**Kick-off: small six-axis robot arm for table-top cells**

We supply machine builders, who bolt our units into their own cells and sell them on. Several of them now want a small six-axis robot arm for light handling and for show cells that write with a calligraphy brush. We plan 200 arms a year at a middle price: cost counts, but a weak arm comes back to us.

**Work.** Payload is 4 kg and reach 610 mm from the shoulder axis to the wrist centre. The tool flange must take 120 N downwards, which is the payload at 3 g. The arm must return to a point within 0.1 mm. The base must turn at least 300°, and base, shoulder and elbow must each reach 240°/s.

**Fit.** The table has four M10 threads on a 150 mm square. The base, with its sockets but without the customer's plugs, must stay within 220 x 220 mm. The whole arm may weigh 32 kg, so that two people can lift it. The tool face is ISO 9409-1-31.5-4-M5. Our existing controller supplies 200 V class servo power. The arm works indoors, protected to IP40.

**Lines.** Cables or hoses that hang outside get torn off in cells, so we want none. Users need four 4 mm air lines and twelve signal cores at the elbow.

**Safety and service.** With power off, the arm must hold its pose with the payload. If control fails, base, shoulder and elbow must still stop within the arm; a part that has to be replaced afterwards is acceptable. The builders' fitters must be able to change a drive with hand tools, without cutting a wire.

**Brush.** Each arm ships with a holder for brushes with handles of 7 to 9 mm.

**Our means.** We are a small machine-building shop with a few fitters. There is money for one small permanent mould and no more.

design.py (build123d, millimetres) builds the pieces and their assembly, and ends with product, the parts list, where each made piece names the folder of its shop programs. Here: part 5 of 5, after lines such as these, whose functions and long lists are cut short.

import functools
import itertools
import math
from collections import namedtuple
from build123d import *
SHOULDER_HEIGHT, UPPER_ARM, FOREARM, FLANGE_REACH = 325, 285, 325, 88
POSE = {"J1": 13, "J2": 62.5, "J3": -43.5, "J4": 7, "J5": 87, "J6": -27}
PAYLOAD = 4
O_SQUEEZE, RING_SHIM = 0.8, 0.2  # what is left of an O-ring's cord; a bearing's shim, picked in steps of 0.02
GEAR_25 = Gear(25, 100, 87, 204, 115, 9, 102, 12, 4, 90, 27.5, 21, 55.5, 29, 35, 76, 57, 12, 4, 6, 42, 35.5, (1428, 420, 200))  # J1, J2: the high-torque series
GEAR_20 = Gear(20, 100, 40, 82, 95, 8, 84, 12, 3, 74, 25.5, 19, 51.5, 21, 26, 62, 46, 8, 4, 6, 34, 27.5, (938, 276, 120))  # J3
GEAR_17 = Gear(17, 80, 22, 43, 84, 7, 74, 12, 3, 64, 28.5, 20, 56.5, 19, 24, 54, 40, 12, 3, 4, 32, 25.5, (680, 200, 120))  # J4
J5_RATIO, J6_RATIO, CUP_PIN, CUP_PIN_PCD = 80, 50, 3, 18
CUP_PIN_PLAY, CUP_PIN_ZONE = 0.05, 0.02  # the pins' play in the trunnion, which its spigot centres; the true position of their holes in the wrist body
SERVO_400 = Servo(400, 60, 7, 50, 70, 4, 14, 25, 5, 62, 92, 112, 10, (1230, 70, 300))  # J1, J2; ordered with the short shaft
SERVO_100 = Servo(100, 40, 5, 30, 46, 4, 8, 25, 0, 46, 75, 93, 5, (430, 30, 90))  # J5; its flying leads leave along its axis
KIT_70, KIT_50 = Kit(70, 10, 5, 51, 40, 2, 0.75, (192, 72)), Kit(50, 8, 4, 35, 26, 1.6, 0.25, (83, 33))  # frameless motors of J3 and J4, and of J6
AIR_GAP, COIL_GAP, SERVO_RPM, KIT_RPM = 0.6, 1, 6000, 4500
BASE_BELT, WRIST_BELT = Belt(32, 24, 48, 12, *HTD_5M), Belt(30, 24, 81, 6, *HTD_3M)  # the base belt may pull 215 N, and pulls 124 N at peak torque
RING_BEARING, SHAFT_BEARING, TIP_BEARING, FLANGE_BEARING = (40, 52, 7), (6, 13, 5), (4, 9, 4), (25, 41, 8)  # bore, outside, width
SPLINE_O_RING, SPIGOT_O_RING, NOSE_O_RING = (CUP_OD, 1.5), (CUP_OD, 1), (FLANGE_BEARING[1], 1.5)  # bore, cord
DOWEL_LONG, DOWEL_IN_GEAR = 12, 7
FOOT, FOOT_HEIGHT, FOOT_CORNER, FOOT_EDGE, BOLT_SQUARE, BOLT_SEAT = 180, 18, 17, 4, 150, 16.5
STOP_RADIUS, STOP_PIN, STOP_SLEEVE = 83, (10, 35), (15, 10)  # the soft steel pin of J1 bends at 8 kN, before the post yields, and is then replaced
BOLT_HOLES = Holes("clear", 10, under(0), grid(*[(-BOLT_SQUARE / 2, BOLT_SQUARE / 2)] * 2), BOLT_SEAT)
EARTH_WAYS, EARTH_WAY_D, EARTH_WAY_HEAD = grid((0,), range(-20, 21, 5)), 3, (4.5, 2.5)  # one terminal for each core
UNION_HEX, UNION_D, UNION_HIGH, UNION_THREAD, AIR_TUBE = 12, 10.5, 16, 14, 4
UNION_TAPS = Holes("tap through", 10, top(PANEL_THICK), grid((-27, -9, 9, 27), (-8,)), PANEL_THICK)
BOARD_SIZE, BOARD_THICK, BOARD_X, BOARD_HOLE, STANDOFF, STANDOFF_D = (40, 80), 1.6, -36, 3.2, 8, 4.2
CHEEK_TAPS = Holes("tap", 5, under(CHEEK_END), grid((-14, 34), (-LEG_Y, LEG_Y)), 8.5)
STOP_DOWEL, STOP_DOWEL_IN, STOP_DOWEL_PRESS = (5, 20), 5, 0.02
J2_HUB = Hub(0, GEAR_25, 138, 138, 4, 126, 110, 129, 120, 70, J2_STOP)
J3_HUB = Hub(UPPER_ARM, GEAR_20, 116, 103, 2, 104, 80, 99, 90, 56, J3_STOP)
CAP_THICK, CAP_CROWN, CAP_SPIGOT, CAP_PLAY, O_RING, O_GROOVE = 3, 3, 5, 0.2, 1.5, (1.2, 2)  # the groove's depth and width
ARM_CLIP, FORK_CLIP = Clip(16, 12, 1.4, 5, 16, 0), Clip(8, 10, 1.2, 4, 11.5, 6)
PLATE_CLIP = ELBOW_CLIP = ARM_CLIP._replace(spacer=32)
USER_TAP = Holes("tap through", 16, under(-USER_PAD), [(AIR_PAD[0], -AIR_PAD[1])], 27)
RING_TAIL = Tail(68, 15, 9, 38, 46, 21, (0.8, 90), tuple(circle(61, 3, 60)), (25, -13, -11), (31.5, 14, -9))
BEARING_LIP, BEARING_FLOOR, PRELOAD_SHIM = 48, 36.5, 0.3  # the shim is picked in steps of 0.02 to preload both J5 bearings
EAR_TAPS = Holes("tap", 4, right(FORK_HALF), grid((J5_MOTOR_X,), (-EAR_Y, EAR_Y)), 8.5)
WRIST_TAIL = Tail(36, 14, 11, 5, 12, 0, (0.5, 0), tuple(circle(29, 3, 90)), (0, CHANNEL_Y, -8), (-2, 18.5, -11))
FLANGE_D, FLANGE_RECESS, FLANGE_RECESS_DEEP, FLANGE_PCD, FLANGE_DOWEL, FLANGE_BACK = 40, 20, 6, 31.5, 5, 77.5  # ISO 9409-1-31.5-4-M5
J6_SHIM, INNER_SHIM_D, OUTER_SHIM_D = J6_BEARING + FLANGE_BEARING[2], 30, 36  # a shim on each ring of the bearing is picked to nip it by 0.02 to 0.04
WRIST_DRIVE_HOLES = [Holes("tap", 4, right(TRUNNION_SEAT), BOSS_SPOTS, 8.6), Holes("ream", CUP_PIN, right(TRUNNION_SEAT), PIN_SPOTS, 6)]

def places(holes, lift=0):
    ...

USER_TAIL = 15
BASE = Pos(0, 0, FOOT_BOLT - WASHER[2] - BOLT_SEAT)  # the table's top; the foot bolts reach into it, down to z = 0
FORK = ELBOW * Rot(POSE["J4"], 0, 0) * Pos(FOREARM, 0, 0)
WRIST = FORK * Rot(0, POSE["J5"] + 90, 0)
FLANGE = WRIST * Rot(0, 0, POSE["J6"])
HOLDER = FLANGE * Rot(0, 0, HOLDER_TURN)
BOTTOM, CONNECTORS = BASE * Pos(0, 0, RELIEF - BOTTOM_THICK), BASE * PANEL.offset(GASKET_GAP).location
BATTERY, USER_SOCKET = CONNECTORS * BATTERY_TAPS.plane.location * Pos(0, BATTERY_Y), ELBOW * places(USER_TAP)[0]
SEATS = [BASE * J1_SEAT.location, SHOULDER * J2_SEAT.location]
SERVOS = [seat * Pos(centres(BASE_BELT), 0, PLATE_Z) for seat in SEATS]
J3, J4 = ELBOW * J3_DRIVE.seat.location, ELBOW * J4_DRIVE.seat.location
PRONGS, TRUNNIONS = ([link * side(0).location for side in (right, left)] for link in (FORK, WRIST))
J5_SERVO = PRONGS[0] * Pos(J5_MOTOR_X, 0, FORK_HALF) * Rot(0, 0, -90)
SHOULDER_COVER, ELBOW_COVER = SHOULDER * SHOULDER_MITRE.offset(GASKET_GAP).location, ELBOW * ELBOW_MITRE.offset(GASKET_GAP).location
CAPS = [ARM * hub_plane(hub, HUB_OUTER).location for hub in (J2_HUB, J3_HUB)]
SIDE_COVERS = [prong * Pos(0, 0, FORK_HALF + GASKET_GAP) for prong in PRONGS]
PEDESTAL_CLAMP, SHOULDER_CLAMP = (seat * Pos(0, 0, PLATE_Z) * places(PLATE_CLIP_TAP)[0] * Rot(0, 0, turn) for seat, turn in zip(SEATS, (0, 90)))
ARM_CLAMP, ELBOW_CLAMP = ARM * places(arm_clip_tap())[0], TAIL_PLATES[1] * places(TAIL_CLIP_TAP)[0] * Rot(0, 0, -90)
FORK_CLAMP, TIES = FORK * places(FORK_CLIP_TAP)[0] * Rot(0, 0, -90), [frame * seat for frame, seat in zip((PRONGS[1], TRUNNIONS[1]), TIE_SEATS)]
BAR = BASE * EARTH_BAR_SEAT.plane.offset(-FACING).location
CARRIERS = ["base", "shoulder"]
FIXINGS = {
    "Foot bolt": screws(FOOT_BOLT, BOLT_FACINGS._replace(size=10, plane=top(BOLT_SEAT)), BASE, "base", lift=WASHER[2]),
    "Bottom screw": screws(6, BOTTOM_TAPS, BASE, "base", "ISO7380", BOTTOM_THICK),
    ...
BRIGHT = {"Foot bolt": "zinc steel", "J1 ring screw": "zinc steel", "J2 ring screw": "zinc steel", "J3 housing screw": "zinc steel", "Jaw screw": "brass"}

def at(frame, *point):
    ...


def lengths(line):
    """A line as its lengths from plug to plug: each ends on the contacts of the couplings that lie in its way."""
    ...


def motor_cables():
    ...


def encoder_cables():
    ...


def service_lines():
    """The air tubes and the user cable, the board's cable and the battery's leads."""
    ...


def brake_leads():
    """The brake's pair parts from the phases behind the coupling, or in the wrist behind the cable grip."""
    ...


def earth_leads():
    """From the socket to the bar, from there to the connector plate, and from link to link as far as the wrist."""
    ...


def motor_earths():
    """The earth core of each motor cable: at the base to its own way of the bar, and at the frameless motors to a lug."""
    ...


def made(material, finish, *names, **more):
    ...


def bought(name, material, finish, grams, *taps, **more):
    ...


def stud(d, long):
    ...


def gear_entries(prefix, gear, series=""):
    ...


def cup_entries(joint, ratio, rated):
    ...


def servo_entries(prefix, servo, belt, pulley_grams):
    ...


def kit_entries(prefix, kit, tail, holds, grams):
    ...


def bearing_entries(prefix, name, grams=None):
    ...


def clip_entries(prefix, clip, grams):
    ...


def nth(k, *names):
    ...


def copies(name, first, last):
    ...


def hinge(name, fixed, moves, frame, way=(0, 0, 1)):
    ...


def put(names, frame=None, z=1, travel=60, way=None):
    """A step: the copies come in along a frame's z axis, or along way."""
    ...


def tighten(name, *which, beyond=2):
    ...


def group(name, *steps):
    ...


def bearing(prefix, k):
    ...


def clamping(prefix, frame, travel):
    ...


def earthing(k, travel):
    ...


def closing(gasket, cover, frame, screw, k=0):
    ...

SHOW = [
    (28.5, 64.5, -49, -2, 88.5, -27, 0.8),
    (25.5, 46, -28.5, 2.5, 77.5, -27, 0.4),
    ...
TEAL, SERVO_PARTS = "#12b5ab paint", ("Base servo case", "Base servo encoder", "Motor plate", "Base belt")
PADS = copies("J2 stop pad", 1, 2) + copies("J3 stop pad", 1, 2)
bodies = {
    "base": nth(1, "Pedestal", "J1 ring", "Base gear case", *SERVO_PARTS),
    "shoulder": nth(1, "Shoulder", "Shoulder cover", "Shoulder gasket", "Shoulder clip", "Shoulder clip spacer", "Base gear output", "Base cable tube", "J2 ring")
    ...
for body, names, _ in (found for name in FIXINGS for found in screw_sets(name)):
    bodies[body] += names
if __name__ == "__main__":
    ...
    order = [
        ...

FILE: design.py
        group("drive trunnion", put("Drive trunnion-1"), put(bearing("Ring bearing", 3), PRONGS[0], 1, 12)),
        group("idler trunnion", put("Idler trunnion-1"), put(bearing("Ring bearing", 4), PRONGS[1], 1, 12)),
        group("spline seat", put("Spline seat-1"), put("Spigot O-ring-1", PRONGS[0], -1, 10)),
        put("@wrist", FORK, travel=110, way=(1, 0, 0)), put("@idler trunnion", PRONGS[1], 1, 25), *tighten("Idler screw"),
        put("Stator earth lug-3", PRONGS[1], 1, 15), *tighten("Stator earth screw", 2), put("Wrist earth lug-1", PRONGS[1], 1, 15), *tighten("Wrist earth screw"),
        put("@drive trunnion", PRONGS[0], 1, 25), put(copies("Cup pin", 1, 2), PRONGS[0], 1, 30), put("@spline seat", PRONGS[0], 1, 10), *tighten("Seat screw", 0),
        put("J5 flexspline-1", PRONGS[0], 1, 30), put("Clamp hub-1", PRONGS[0], 1, 35), *tighten("Clamp hub screw"), put(bearing("Tip bearing", 1), PRONGS[0], 1, 30),
        put("J5 circular spline-1", PRONGS[0], 1, 10), put("Spline O-ring-1", PRONGS[0], 1, 10),
        put("Preload shim-1", PRONGS[1], 1, 10), put("Bearing retainer-1", PRONGS[1], 1, 10), *tighten("Seat screw", 1),
        group("J5 input", put("Input cap-1"), put(bearing("Input bearing", 1), PRONGS[0], -1, 15), put("Input seal-1", PRONGS[0], 1, 10), put("Input shaft-1", PRONGS[0], 1, 35),
              put("Shim ring-1", PRONGS[0], -1, 30), put("J5 wave generator-1", PRONGS[0], -1, 30), *tighten("Generator set screw", 0, 1)),
        put("@J5 input", PRONGS[0], 1, 30), *tighten("Input cap screw"),
        group("J5 motor", put("Wrist motor plate-1"), put(nth(1, "Wrist servo case", "Wrist servo encoder", "Wrist servo rotor"), PRONGS[0], -1, 30), *tighten("Wrist servo screw"),
              put("Wrist motor pulley-1", PRONGS[0], 1, 25), *tighten("Wrist pulley set screw", 0, 1)),
        put("@J5 motor", PRONGS[0], 1, 110), put("Wrist belt-1", PRONGS[0], 1, 15), put(copies("Wrist plate washer", 1, 2), PRONGS[0], 1, 10), *tighten("Wrist plate screw"),
        put("Earth bar-1", BAR, 1, 45), *tighten("Earth bar screw"), *earthing(1, 15), *earthing(2, 45), *earthing(3, 15), *earthing(4, 25),
        *clamping("Pedestal", PEDESTAL_CLAMP, travel=60), *clamping("Shoulder", SHOULDER_COVER, travel=90), put("Arm clip-1", ARM_CLAMP), *tighten("Arm clip screw"),
        *clamping("Elbow", ELBOW_CLAMP, travel=60),
        *clamping("Fork", FORK_CLAMP, 10), put("Idler bush-1", PRONGS[1], 1, 25), put("Loop guide-1", PRONGS[1], 1, 25), *tighten("Loop guide screw"),
        put("Cable drum-1", PRONGS[1], 1, 40), *tighten("Cable drum screw"), {"put": copies("Cable tie", 1, 2), "in_place": "tied"},
        put(copies("Motor coupling", 1, 4) + ["Signal coupling-1"], CONNECTORS, 1, 60), put(copies("Motor coupling", 5, 6), ELBOW_COVER, 1, 40),
        put(copies("Motor coupling", 7, 8) + ["Signal coupling-2"], PRONGS[1], 1, 25),
        group("connectors", put("Connector plate-1"), put(["Power socket-1", "Signal socket-1"] + copies("Air union", 1, 4), CONNECTORS, 1, 20), *tighten("Socket screw", 0, 1),
              put(nth(1, "Earth lug", "Battery"), BATTERY, 1, 20), *tighten("Earth screw"), *tighten("Battery screw")),
        *closing("Panel gasket-1", "@connectors", CONNECTORS, "Panel screw"),
        group("bottom", put("Bottom plate-1"), put(copies("Standoff", 1, 4), BASE, -1, 10),
            put("Battery board-1", BASE, 1, 20), *tighten("Board screw")),
        put("@bottom", BASE, -1, 30), *tighten("Bottom screw"),
        *closing("Shoulder gasket-1", "Shoulder cover-1", SHOULDER_COVER, "Shoulder cover screw"), *closing("Elbow gasket-1", "Elbow cover-1", ELBOW_COVER, "Elbow cover screw"),
        *[step for k in (0, 1) for step in closing(f"Side gasket-{k + 1}", f"Side cover-{k + 1}", SIDE_COVERS[k], "Side cover screw", k)],
        *[step for joint, cap in zip(("J2", "J3"), CAPS) for step in (
            group(f"{joint} cap", put(f"{joint} cap-1"), put(f"{joint} cap O-ring-1", cap, -1, 10)), put(f"@{joint} cap", cap, 1, 15), *tighten(f"{joint} cap screw"))],
        *[{"put": [f"Foot {part}-{k + 1}"], "path": [[0, 0, 45], [3 * x, 3 * y, 0]]} for part in ("washer", "bolt") for k, (x, y) in enumerate(BOLT_HOLES.spots)],
        put("Flange dowel-1", FLANGE, 1, 15), put("Tool adapter-1", FLANGE, 1, 15), *tighten("Adapter screw"),
        group("holder", put("Brush block-1"), put("Holder stem-1", HOLDER, -1, 10), *tighten("Block screw")), put("@holder", HOLDER, 1, 10), put("Stem screw-1", HOLDER, 1, 120),
        put(["Brush handle-1", "Brush tuft-1"], HOLDER, 1, 70), put("Clamp jaw-1", HOLDER, travel=25, way=(1, 0, 0)), *tighten("Jaw screw"),
    ]

    product = {
        "name": "Six-axis table-top robot arm with a calligraphy brush",
        "yearly": 200,
        "pieces": {
            **made("aluminium A356", TEAL, "Pedestal", "Shoulder", "Shoulder cover", "Upper arm", "Elbow", "Elbow cover", "Forearm"),
            **made("aluminium 6061-T6", TEAL, "J2 cap", "J3 cap", "Wrist body", "Wrist nose"),
            **made("ABS", TEAL, "Side cover"),
            **made("PA12", TEAL, "Wrist cap"),
            **made("PA12", "white plastic", "Cable drum", "Loop guide"),
            **made("PET", "white plastic", "Coil insulator"),
            **made("TPU", "black rubber", "J2 stop pad", "J3 stop pad"),
            **made("aluminium 6061-T6", "black anodised", "J1 ring", "J2 ring", "J3 housing", "J4 housing", "Root plug"),
            **made("aluminium 6061-T6", "aluminium", "Gear pulley", "End shield", "Spline seat", "Bearing retainer", "Input cap", "Bearing cap", "Front shield"),
            **made("aluminium 6061-T6", "aluminium", "Tool adapter", "Holder stem", "Brush block", "Clamp jaw"),
            **made("aluminium 6061-T6", "aluminium", "Base cable tube"),
            **made("stainless steel 304", "stainless steel", "J3 cable tube", "J4 cable tube"),
            **made("acetal (POM)", "white plastic", "J3 tube bush", "J4 tube bush"),
            **made("alloy steel 42CrMo4", "blackened steel", "J2 stop block", "J3 stop block"),
            **made("steel C45", "blackened steel", "Belt eccentric"),
            **made("aluminium 5052-H32", "aluminium", "Motor plate", "Wrist motor plate", "Tail plate"),
            **made("steel C45", "bright steel", "J3 rotor shaft", "J4 rotor shaft", "Drive trunnion", "Idler trunnion", "Clamp hub", "Input shaft", "J6 shaft", "Clamp ring"),
            **made("steel DC01", "bright steel", "Cup washer"),
            **made("stainless steel 303", "stainless steel", "Tool flange"),
            **made("steel DC01", "zinc steel", "Bottom plate"),
            **made("mild steel S235", "zinc steel", "Connector plate"),
            **made("rubber NBR", "black rubber", "Panel gasket", "Shoulder gasket", "Elbow gasket", "Side gasket"),
            **made("FR4", "green", "Battery board"),
            **gear_entries("Base", GEAR_25, "high-torque "), **gear_entries("J3", GEAR_20), **gear_entries("J4", GEAR_17),
            **cup_entries("J5", J5_RATIO, 7.8), **cup_entries("J6", J6_RATIO, 5.4),
            **servo_entries("Base", SERVO_400, BASE_BELT, 48), **servo_entries("Wrist", SERVO_100, WRIST_BELT, 12),
            **kit_entries("Elbow", KIT_70, RING_TAIL, 1.2, (170, 35, 35, 20)), **kit_entries("J6", KIT_50, WRIST_TAIL, 0.3, (75, 10, 15, 4)),
            **bearing_entries("Ring bearing", "thin section ball bearing 40 x 52 x 7, sealed (6808-2RS)", (17, 15)),
            **bearing_entries("Flange bearing", "crossed roller bearing 25 x 41 x 8, split outer ring, 3.83 kN", (29, 21)),
            **bearing_entries("Shaft bearing", "BEARING 686"), **bearing_entries("Tip bearing", "BEARING 684"),
            **bearing_entries("Input bearing", "ball bearing 6 x 13 x 3.5, open (618/6)", (1.3, 0.7)),
            **clip_entries("Pedestal", PLATE_CLIP, (2, 4.8)), **clip_entries("Shoulder", PLATE_CLIP, (2, 4.8)),
            **clip_entries("Arm", ARM_CLIP, (2,)), **clip_entries("Elbow", ELBOW_CLIP, (2, 4.8)), **clip_entries("Fork", FORK_CLIP, (1, 0.6)),
            **{f"{name} O-ring": {"bought": "ORING {}x{}".format(*size)} for name, size in (("Spline", SPLINE_O_RING), ("Spigot", SPIGOT_O_RING), ("Nose", NOSE_O_RING))},
            "Input seal": bought("rotary shaft seal 6 x 10 x 2, NBR", "rubber NBR", "black rubber", 0.2),
            "Flange seal": bought("rotary shaft seal 40 x 47 x 4, NBR", "rubber NBR", "black rubber", 3),
            "J2 cap O-ring": {"bought": f"ORING {J2_HUB.mouth - 3}x{O_RING}"},
            "J3 cap O-ring": {"bought": f"ORING {J3_HUB.mouth - 3}x{O_RING}"},
            "Wave washer": bought("wave spring washer for bearing 624, 12.6 x 10 x 0.2, 15 N", "spring steel", "bright steel", 0.07, flexible=True),
            "Shim ring": {"bought": "shim ring 6 x 8 x 1, DIN 988", "material": "steel", "finish": "bright steel"},
            "Lead bush": {"bought": "nylon cable bush for a 6.5 hole", "material": "nylon", "finish": "black plastic"},
            "Idler bush": bought("split rubber gland insert for a 14 hole, for two cables of 3 and 3.5", "rubber NBR", "black rubber", 1.2),
            "Cable tie": bought("nylon cable tie 2.5 x 100, cut to length", "nylon", "black plastic", 0.2, flexible=True),
            "Stop pin": {"bought": "ISO2338 {}x{}".format(*STOP_PIN)},
            "Stop sleeve": bought("polyurethane sleeve 10 x 15 x 10, 90 Shore A", "polyurethane rubber", "black rubber", 1.2),
            "Stop dowel": bought("hardened dowel pin {} m6 x {}, steel, ISO 8734".format(*STOP_DOWEL), "hardened steel, 60 HRC", "ground steel", 3.08),
            "Output dowel": {"bought": f"ISO2338 {GEAR_25.dowel}x{DOWEL_LONG}"},
            "J4 dowel": {"bought": f"ISO2338 {GEAR_17.dowel}x{DOWEL_LONG}"},
            "Cup pin": {"bought": f"ISO2338 {CUP_PIN}x{DOWEL_LONG}"},
            "Inner shim": {"bought": f"bearing shim 25 x {INNER_SHIM_D} x {RING_SHIM}, from a set in steps of 0.02", "material": "steel", "finish": "bright steel"},
            "Outer shim": {"bought": f"bearing shim {OUTER_SHIM_D + 1} x 41 x {RING_SHIM}, from a set in steps of 0.02", "material": "steel", "finish": "bright steel"},
            "Motor coupling": bought("in-line plug and socket, 6 poles, keyed and latched, 250 V 3 A", "nylon", "white plastic", 1.5),
            "Signal coupling": bought("in-line plug and socket, 12 poles, keyed and latched, 50 V 1.5 A", "nylon", "black plastic", 1.5),
            "Standoff": {"bought": f"STANDOFF M3x{STANDOFF}"},
            "Preload shim": {"bought": f"bearing shim {BEARING_LIP} x {RING_BEARING[1]} x {PRELOAD_SHIM}, from a set in steps of 0.02", "material": "steel", "finish": "bright steel"},
            "Foot washer": {"bought": "ISO7089 M10"},
            "Plate washer": {"bought": f"ISO7089 M{CHEEK_TAPS.size}"},
            "Wrist plate washer": {"bought": f"ISO7089 M{EAR_TAPS.size}"},
            "Flange dowel": {"bought": f"ISO2338 {FLANGE_DOWEL}x12"},
            "Power socket": bought("flange-mount circular socket, shell 28, 30 poles and a leading earth contact for 1.5 mm2, 250 V 7.5 A", "zinc", "nickel", 55),
            "Signal socket": bought("flange-mount circular socket, shell 28, 35 poles, shielded", "zinc", "nickel", 55),
            "User socket": bought("M12 panel socket, A-coded, 12 poles, 30 V 1.5 A, screwed in by its M16 x 1.5 thread", "brass", "nickel", 20, threads=stud(USER_TAP.size, USER_TAIL)),
            "Air union": bought("push-in bulkhead union M10 x 1, 4 mm tube, 10 bar", "brass", "nickel", 14, threads=stud(UNION_TAPS.size, UNION_THREAD)),
            "Earth lug": bought("upright toothed ring terminal M5, for two cores of 1.5 mm2", "brass", "tin", 1),
            "Wrist earth lug": bought("upright toothed ring terminal M3, 1.5 mm2", "brass", "tin", 0.7),
            "Earth bar": bought(f"earth bar 8 x 8, {len(EARTH_WAYS)} screw terminals for 0.25 to 2.5 mm2, two M5 fixing holes", "brass", "tin", 32),
            "Stator earth lug": bought("upright toothed ring terminal M3, 0.25 mm2", "brass", "tin", 0.7),
            "Battery": bought("encoder backup battery 3.6 V, two AA lithium thionyl chloride cells in a case, with fuse and plug", "plastic", "black plastic", 48),

            "Brush handle": bought("calligraphy brush, 8 mm handle", "bamboo", "#5a2416 paint", 7),
            "Brush tuft": bought("calligraphy brush, 8 mm handle", "hair", "black", 1),
            **{name: {"bought": f"{f.standard} M{f.d}x{f.length}", "finish": BRIGHT.get(name, "blackened steel"),
                **({"hosted": True} if name == "Foot bolt" else {})} for name, f in FIXINGS.items()},
        },
        "bodies": bodies,
        "joins": [  # glue is retaining compound on bearings and rotors, and epoxy on stators, pads and bushes
            *[[f"Elbow stator-{k}", f"J{k + 2} housing-1", "glue"] for k in (1, 2)],
            *[[ring, f"J{k + 2} rotor shaft-1", "glue"] for k in (1, 2) for ring in nth(k, "Elbow magnet rotor", "Ring bearing inner ring")],
            ["J6 stator-1", "Wrist body-1", "glue"], ["J6 magnet rotor-1", "J6 shaft-1", "glue"],
            ["Coil insulator-1", "J6 stator-1", "glue"],
            ["Shaft bearing outer ring-1", "Front shield-1", "glue"],  # the rear one slides, and leaves the wrist body with the nose and the shaft
            *[[ring, "J6 shaft-1", "glue"] for ring in copies("Shaft bearing inner ring", 1, 2)],
            ["Input bearing outer ring-1", "Input cap-1", "glue"], ["Input bearing inner ring-1", "Input shaft-1", "glue"],
            *[[f"J{k + 3} tube bush-{n + 1}", seat, "press"] for k, link in enumerate(nth(1, "Upper arm", "Forearm")) for n, seat in enumerate((f"Tail plate-{k + 1}", link))],
            ["Stop pin-1", "Shoulder-1", "press"], ["Stop sleeve-1", "Stop pin-1", "press"],
            *[[f"Stop dowel-{k}", f"J{k + 1} stop block-1", "press"] for k in (1, 2)],
            *[[pad, "Upper arm-1", "glue"] for pad in PADS],
            ["Tip bearing outer ring-1", "Clamp hub-1", "glue"],  # the input shaft's tip slides into this bearing
            ["Ring bearing inner ring-3", "Drive trunnion-1", "glue"], ["Ring bearing inner ring-4", "Idler trunnion-1", "glue"],
            *[[f"Lead bush-{k}", f"End shield-{k}", "glue"] for k in (1, 2)],
            ["Idler bush-1", "Idler trunnion-1", "press"], ["Cable tie-1", "Loop guide-1", "tie"], ["Cable tie-2", "Cable drum-1", "tie"],
            ["Root plug-1", "Forearm-1", "glue"],  # with neutral-curing (alkoxy) silicone sealant, so that it can be drawn out to reach the J4 screws
            # the seals' rubber cases are sold 0.3 over the bore, and drawn at the bore's size
            ["Flange seal-1", "Bearing cap-1", "press"], ["Input seal-1", "Input cap-1", "press"], ["Input seal-2", "Front shield-1", "press"],
            ["Brush handle-1", "Clamp jaw-1", "clamp"],
            *[[standoff, "Bottom plate-1", "press"] for standoff in copies("Standoff", 1, 4)],  # self-clinching; their flush heads aren't drawn
        ],
        "joints": [  # the ranges are the controller's limits; J1, J2 and J3 have buffered stops behind them
            hinge("J1", "base", "shoulder", SEATS[0]), hinge("J2", "shoulder", "upper arm", SEATS[1]), hinge("J3", "upper arm", "elbow", J3),
            hinge("J4", "elbow", "forearm", J4), hinge("J5", "forearm", "wrist", PRONGS[1]), hinge("J6", "wrist", "flange", WRIST),
            *[hinge(f"J{k + 1} {part}", CARRIERS[k], f"J{k + 1} {part}", frames[k]) for k in (0, 1) for part, frames in (("input", SEATS), ("motor", SERVOS))],
            hinge("J3 rotor", "elbow", "J3 rotor", J3), hinge("J4 rotor", "elbow", "J4 rotor", J4),
            hinge("J5 input", "forearm", "J5 input", PRONGS[1]), hinge("J5 motor", "forearm", "J5 motor", J5_SERVO, (0, 0, -1)), hinge("J6 rotor", "wrist", "J6 rotor", WRIST),
        ],
        "couples": [
            *[{"follows": f"J{k} input", "drive": f"J{k}", "ratio": -GEAR_25.ratio, "between": nth(k, "Base gear input", "Base gear output"), "unit": True} for k in (1, 2)],
            *[{"follows": f"J{k} motor", "drive": f"J{k} input", "between": nth(k, "Base motor pulley", "Gear pulley"), "belt": f"Base belt-{k}"} for k in (1, 2)],
            {"follows": "J3 rotor", "drive": "J3", "ratio": GEAR_20.ratio, "between": nth(1, "J3 gear input", "J3 gear output"), "unit": True},
            {"follows": "J4 rotor", "drive": "J4", "ratio": -GEAR_17.ratio, "between": nth(1, "J4 gear input", "J4 gear output"), "unit": True},
            {"follows": "J5 input", "drive": "J5", "ratio": -J5_RATIO, "between": nth(1, "J5 wave generator", "J5 flexspline"), "unit": True},
            {"follows": "J5 motor", "drive": "J5 input", "between": nth(1, "Wrist motor pulley", "Input shaft"), "belt": "Wrist belt-1"},
            {"follows": "J6 rotor", "drive": "J6", "ratio": -J6_RATIO, "between": nth(1, "J6 wave generator", "J6 flexspline"), "unit": True},
        ],
        "drives": [
            *[{"joint": f"J{k}", "by": nth(k, "Base servo case", "Base servo rotor"), "rated": GEAR_25.rated, "peak": GEAR_25.peak, "speed": 6 * SERVO_RPM * BASE_BELT.driver // (BASE_BELT.driven * GEAR_25.ratio),
                "brake": True} for k in (1, 2)],
            *[{"joint": f"J{k + 2}", "by": nth(k, "Elbow stator", "Elbow magnet rotor"), "rated": gear.rated, "peak": gear.peak,
                "speed": 6 * KIT_RPM // gear.ratio, "brake": True} for k, gear in ((1, GEAR_20), (2, GEAR_17))],
            {"joint": "J5", "by": nth(1, "Wrist servo case", "Wrist servo rotor"), "rated": 7.8, "peak": 23, "speed": 360, "brake": True},
            {"joint": "J6", "by": nth(1, "J6 stator", "J6 magnet rotor"), "rated": 5.4, "peak": 18, "speed": 6 * KIT_RPM // J6_RATIO, "brake": True},
        ],
        "tools": [{"on": "Tool flange-1", "at": list(at(FLANGE, 0, 0, FLANGE_REACH)), "payload_kg": PAYLOAD}],
        # Rails, all from the controller's cabinet, which holds their fuses, and whose two-channel stop circuit cuts the first two:
        #   servo phases, 200 V three-phase, by the power socket; rated and at the gears' peak torque, where the drivers limit them:
        #     J1 and J2 2.2 A (5.2 A), J3 1.3 A (2.6 A), J4 0.9 A (1.7 A), J5 0.4 A (1.1 A), J6 0.3 A (1 A);
        #   brakes, 24 V, 0.3 A each, by the power socket, one controller output and one return for each;
        #   encoders, 5 V, 0.1 A each, by the signal socket and the battery board; 3.6 V from the battery keeps their turn counts.
        # The six orange cables (6 x 0.5 mm2 for J1 and J2, 6 x 0.25 mm2 in three lengths for the rest) take the three phases, earth and the brake pair from the servo drivers 1 to 6 to J1 to J6.
        # The six green cables (three pairs) take supply, battery and RS-485 from the board's plugs to the encoders of J1 to J6.
        # Then come four air tubes and the user cable (12 x 0.14 mm2, 24 V, 1 A) to the elbow, the board's cable to the signal socket, and the two battery leads.
        # The three white leads are the brake pairs of J3, J4 and J6, from where they leave the orange cables to the brakes' coils.
        # Last are the earths (yellow). The power socket has a contact for each of the 18 phases and 12 brake cores, and one for the earth, which goes to the bar on the pedestal.
        # From the bar, leads of 1.5 mm2 bond the connector plate and, in a chain, shoulder, upper arm, elbow, forearm and wrist (2.4 m, 0.032 ohm); their seats stay bare.
        # The earth core of each motor cable has its own terminal on the bar; those of J3, J4 and J6 end on lugs on their motors' housings.
        # Every line that runs through a base belt has a plug at its lower end or, for J2, at its motor; each plug passes the joints' tubes, and a new belt goes on over them.
        # The plugs on motors and board, the lacing of the lines, and the slack for taking off the connector plate aren't drawn
        "cables": [length for line in motor_cables() + encoder_cables() + service_lines() for length in lengths(line)] + brake_leads() + earth_leads() + motor_earths(),
        "tolerances": {  # both pins of the J5 cup carry torque, so neither hole can be a slot
            "Wrist body": {"features": [{"at": list(place.position), "size": "H7", "position": CUP_PIN_ZONE} for place in places(WRIST_DRIVE_HOLES[1], -1)]}},
        "order": order,
        "show": [{"move": {joint: round(angle - POSE[joint], 1) for joint, angle in zip(POSE, angles)}, "seconds": seconds} for *angles, seconds in SHOW],
        "stands": False,
        "part_of": "robot cell, whose table takes the foot bolts",
        "mounted": ["Pedestal-1"] + copies("Foot bolt", 1, 4),
        "spec": {
            "grams": 28000,
            "volts": 200,
            "ip": 40,
            "loads": [{"on": "Tool flange-1", "newtons": 3 * 10 * PAYLOAD, "way": [0, 0, -1]}],  # the payload at 3 g
            "mates": [["Tool flange-1", f"PCD {FLANGE_PCD}"], ["Pedestal-1", f"holes {BOLT_SQUARE}"]],
        },
    }
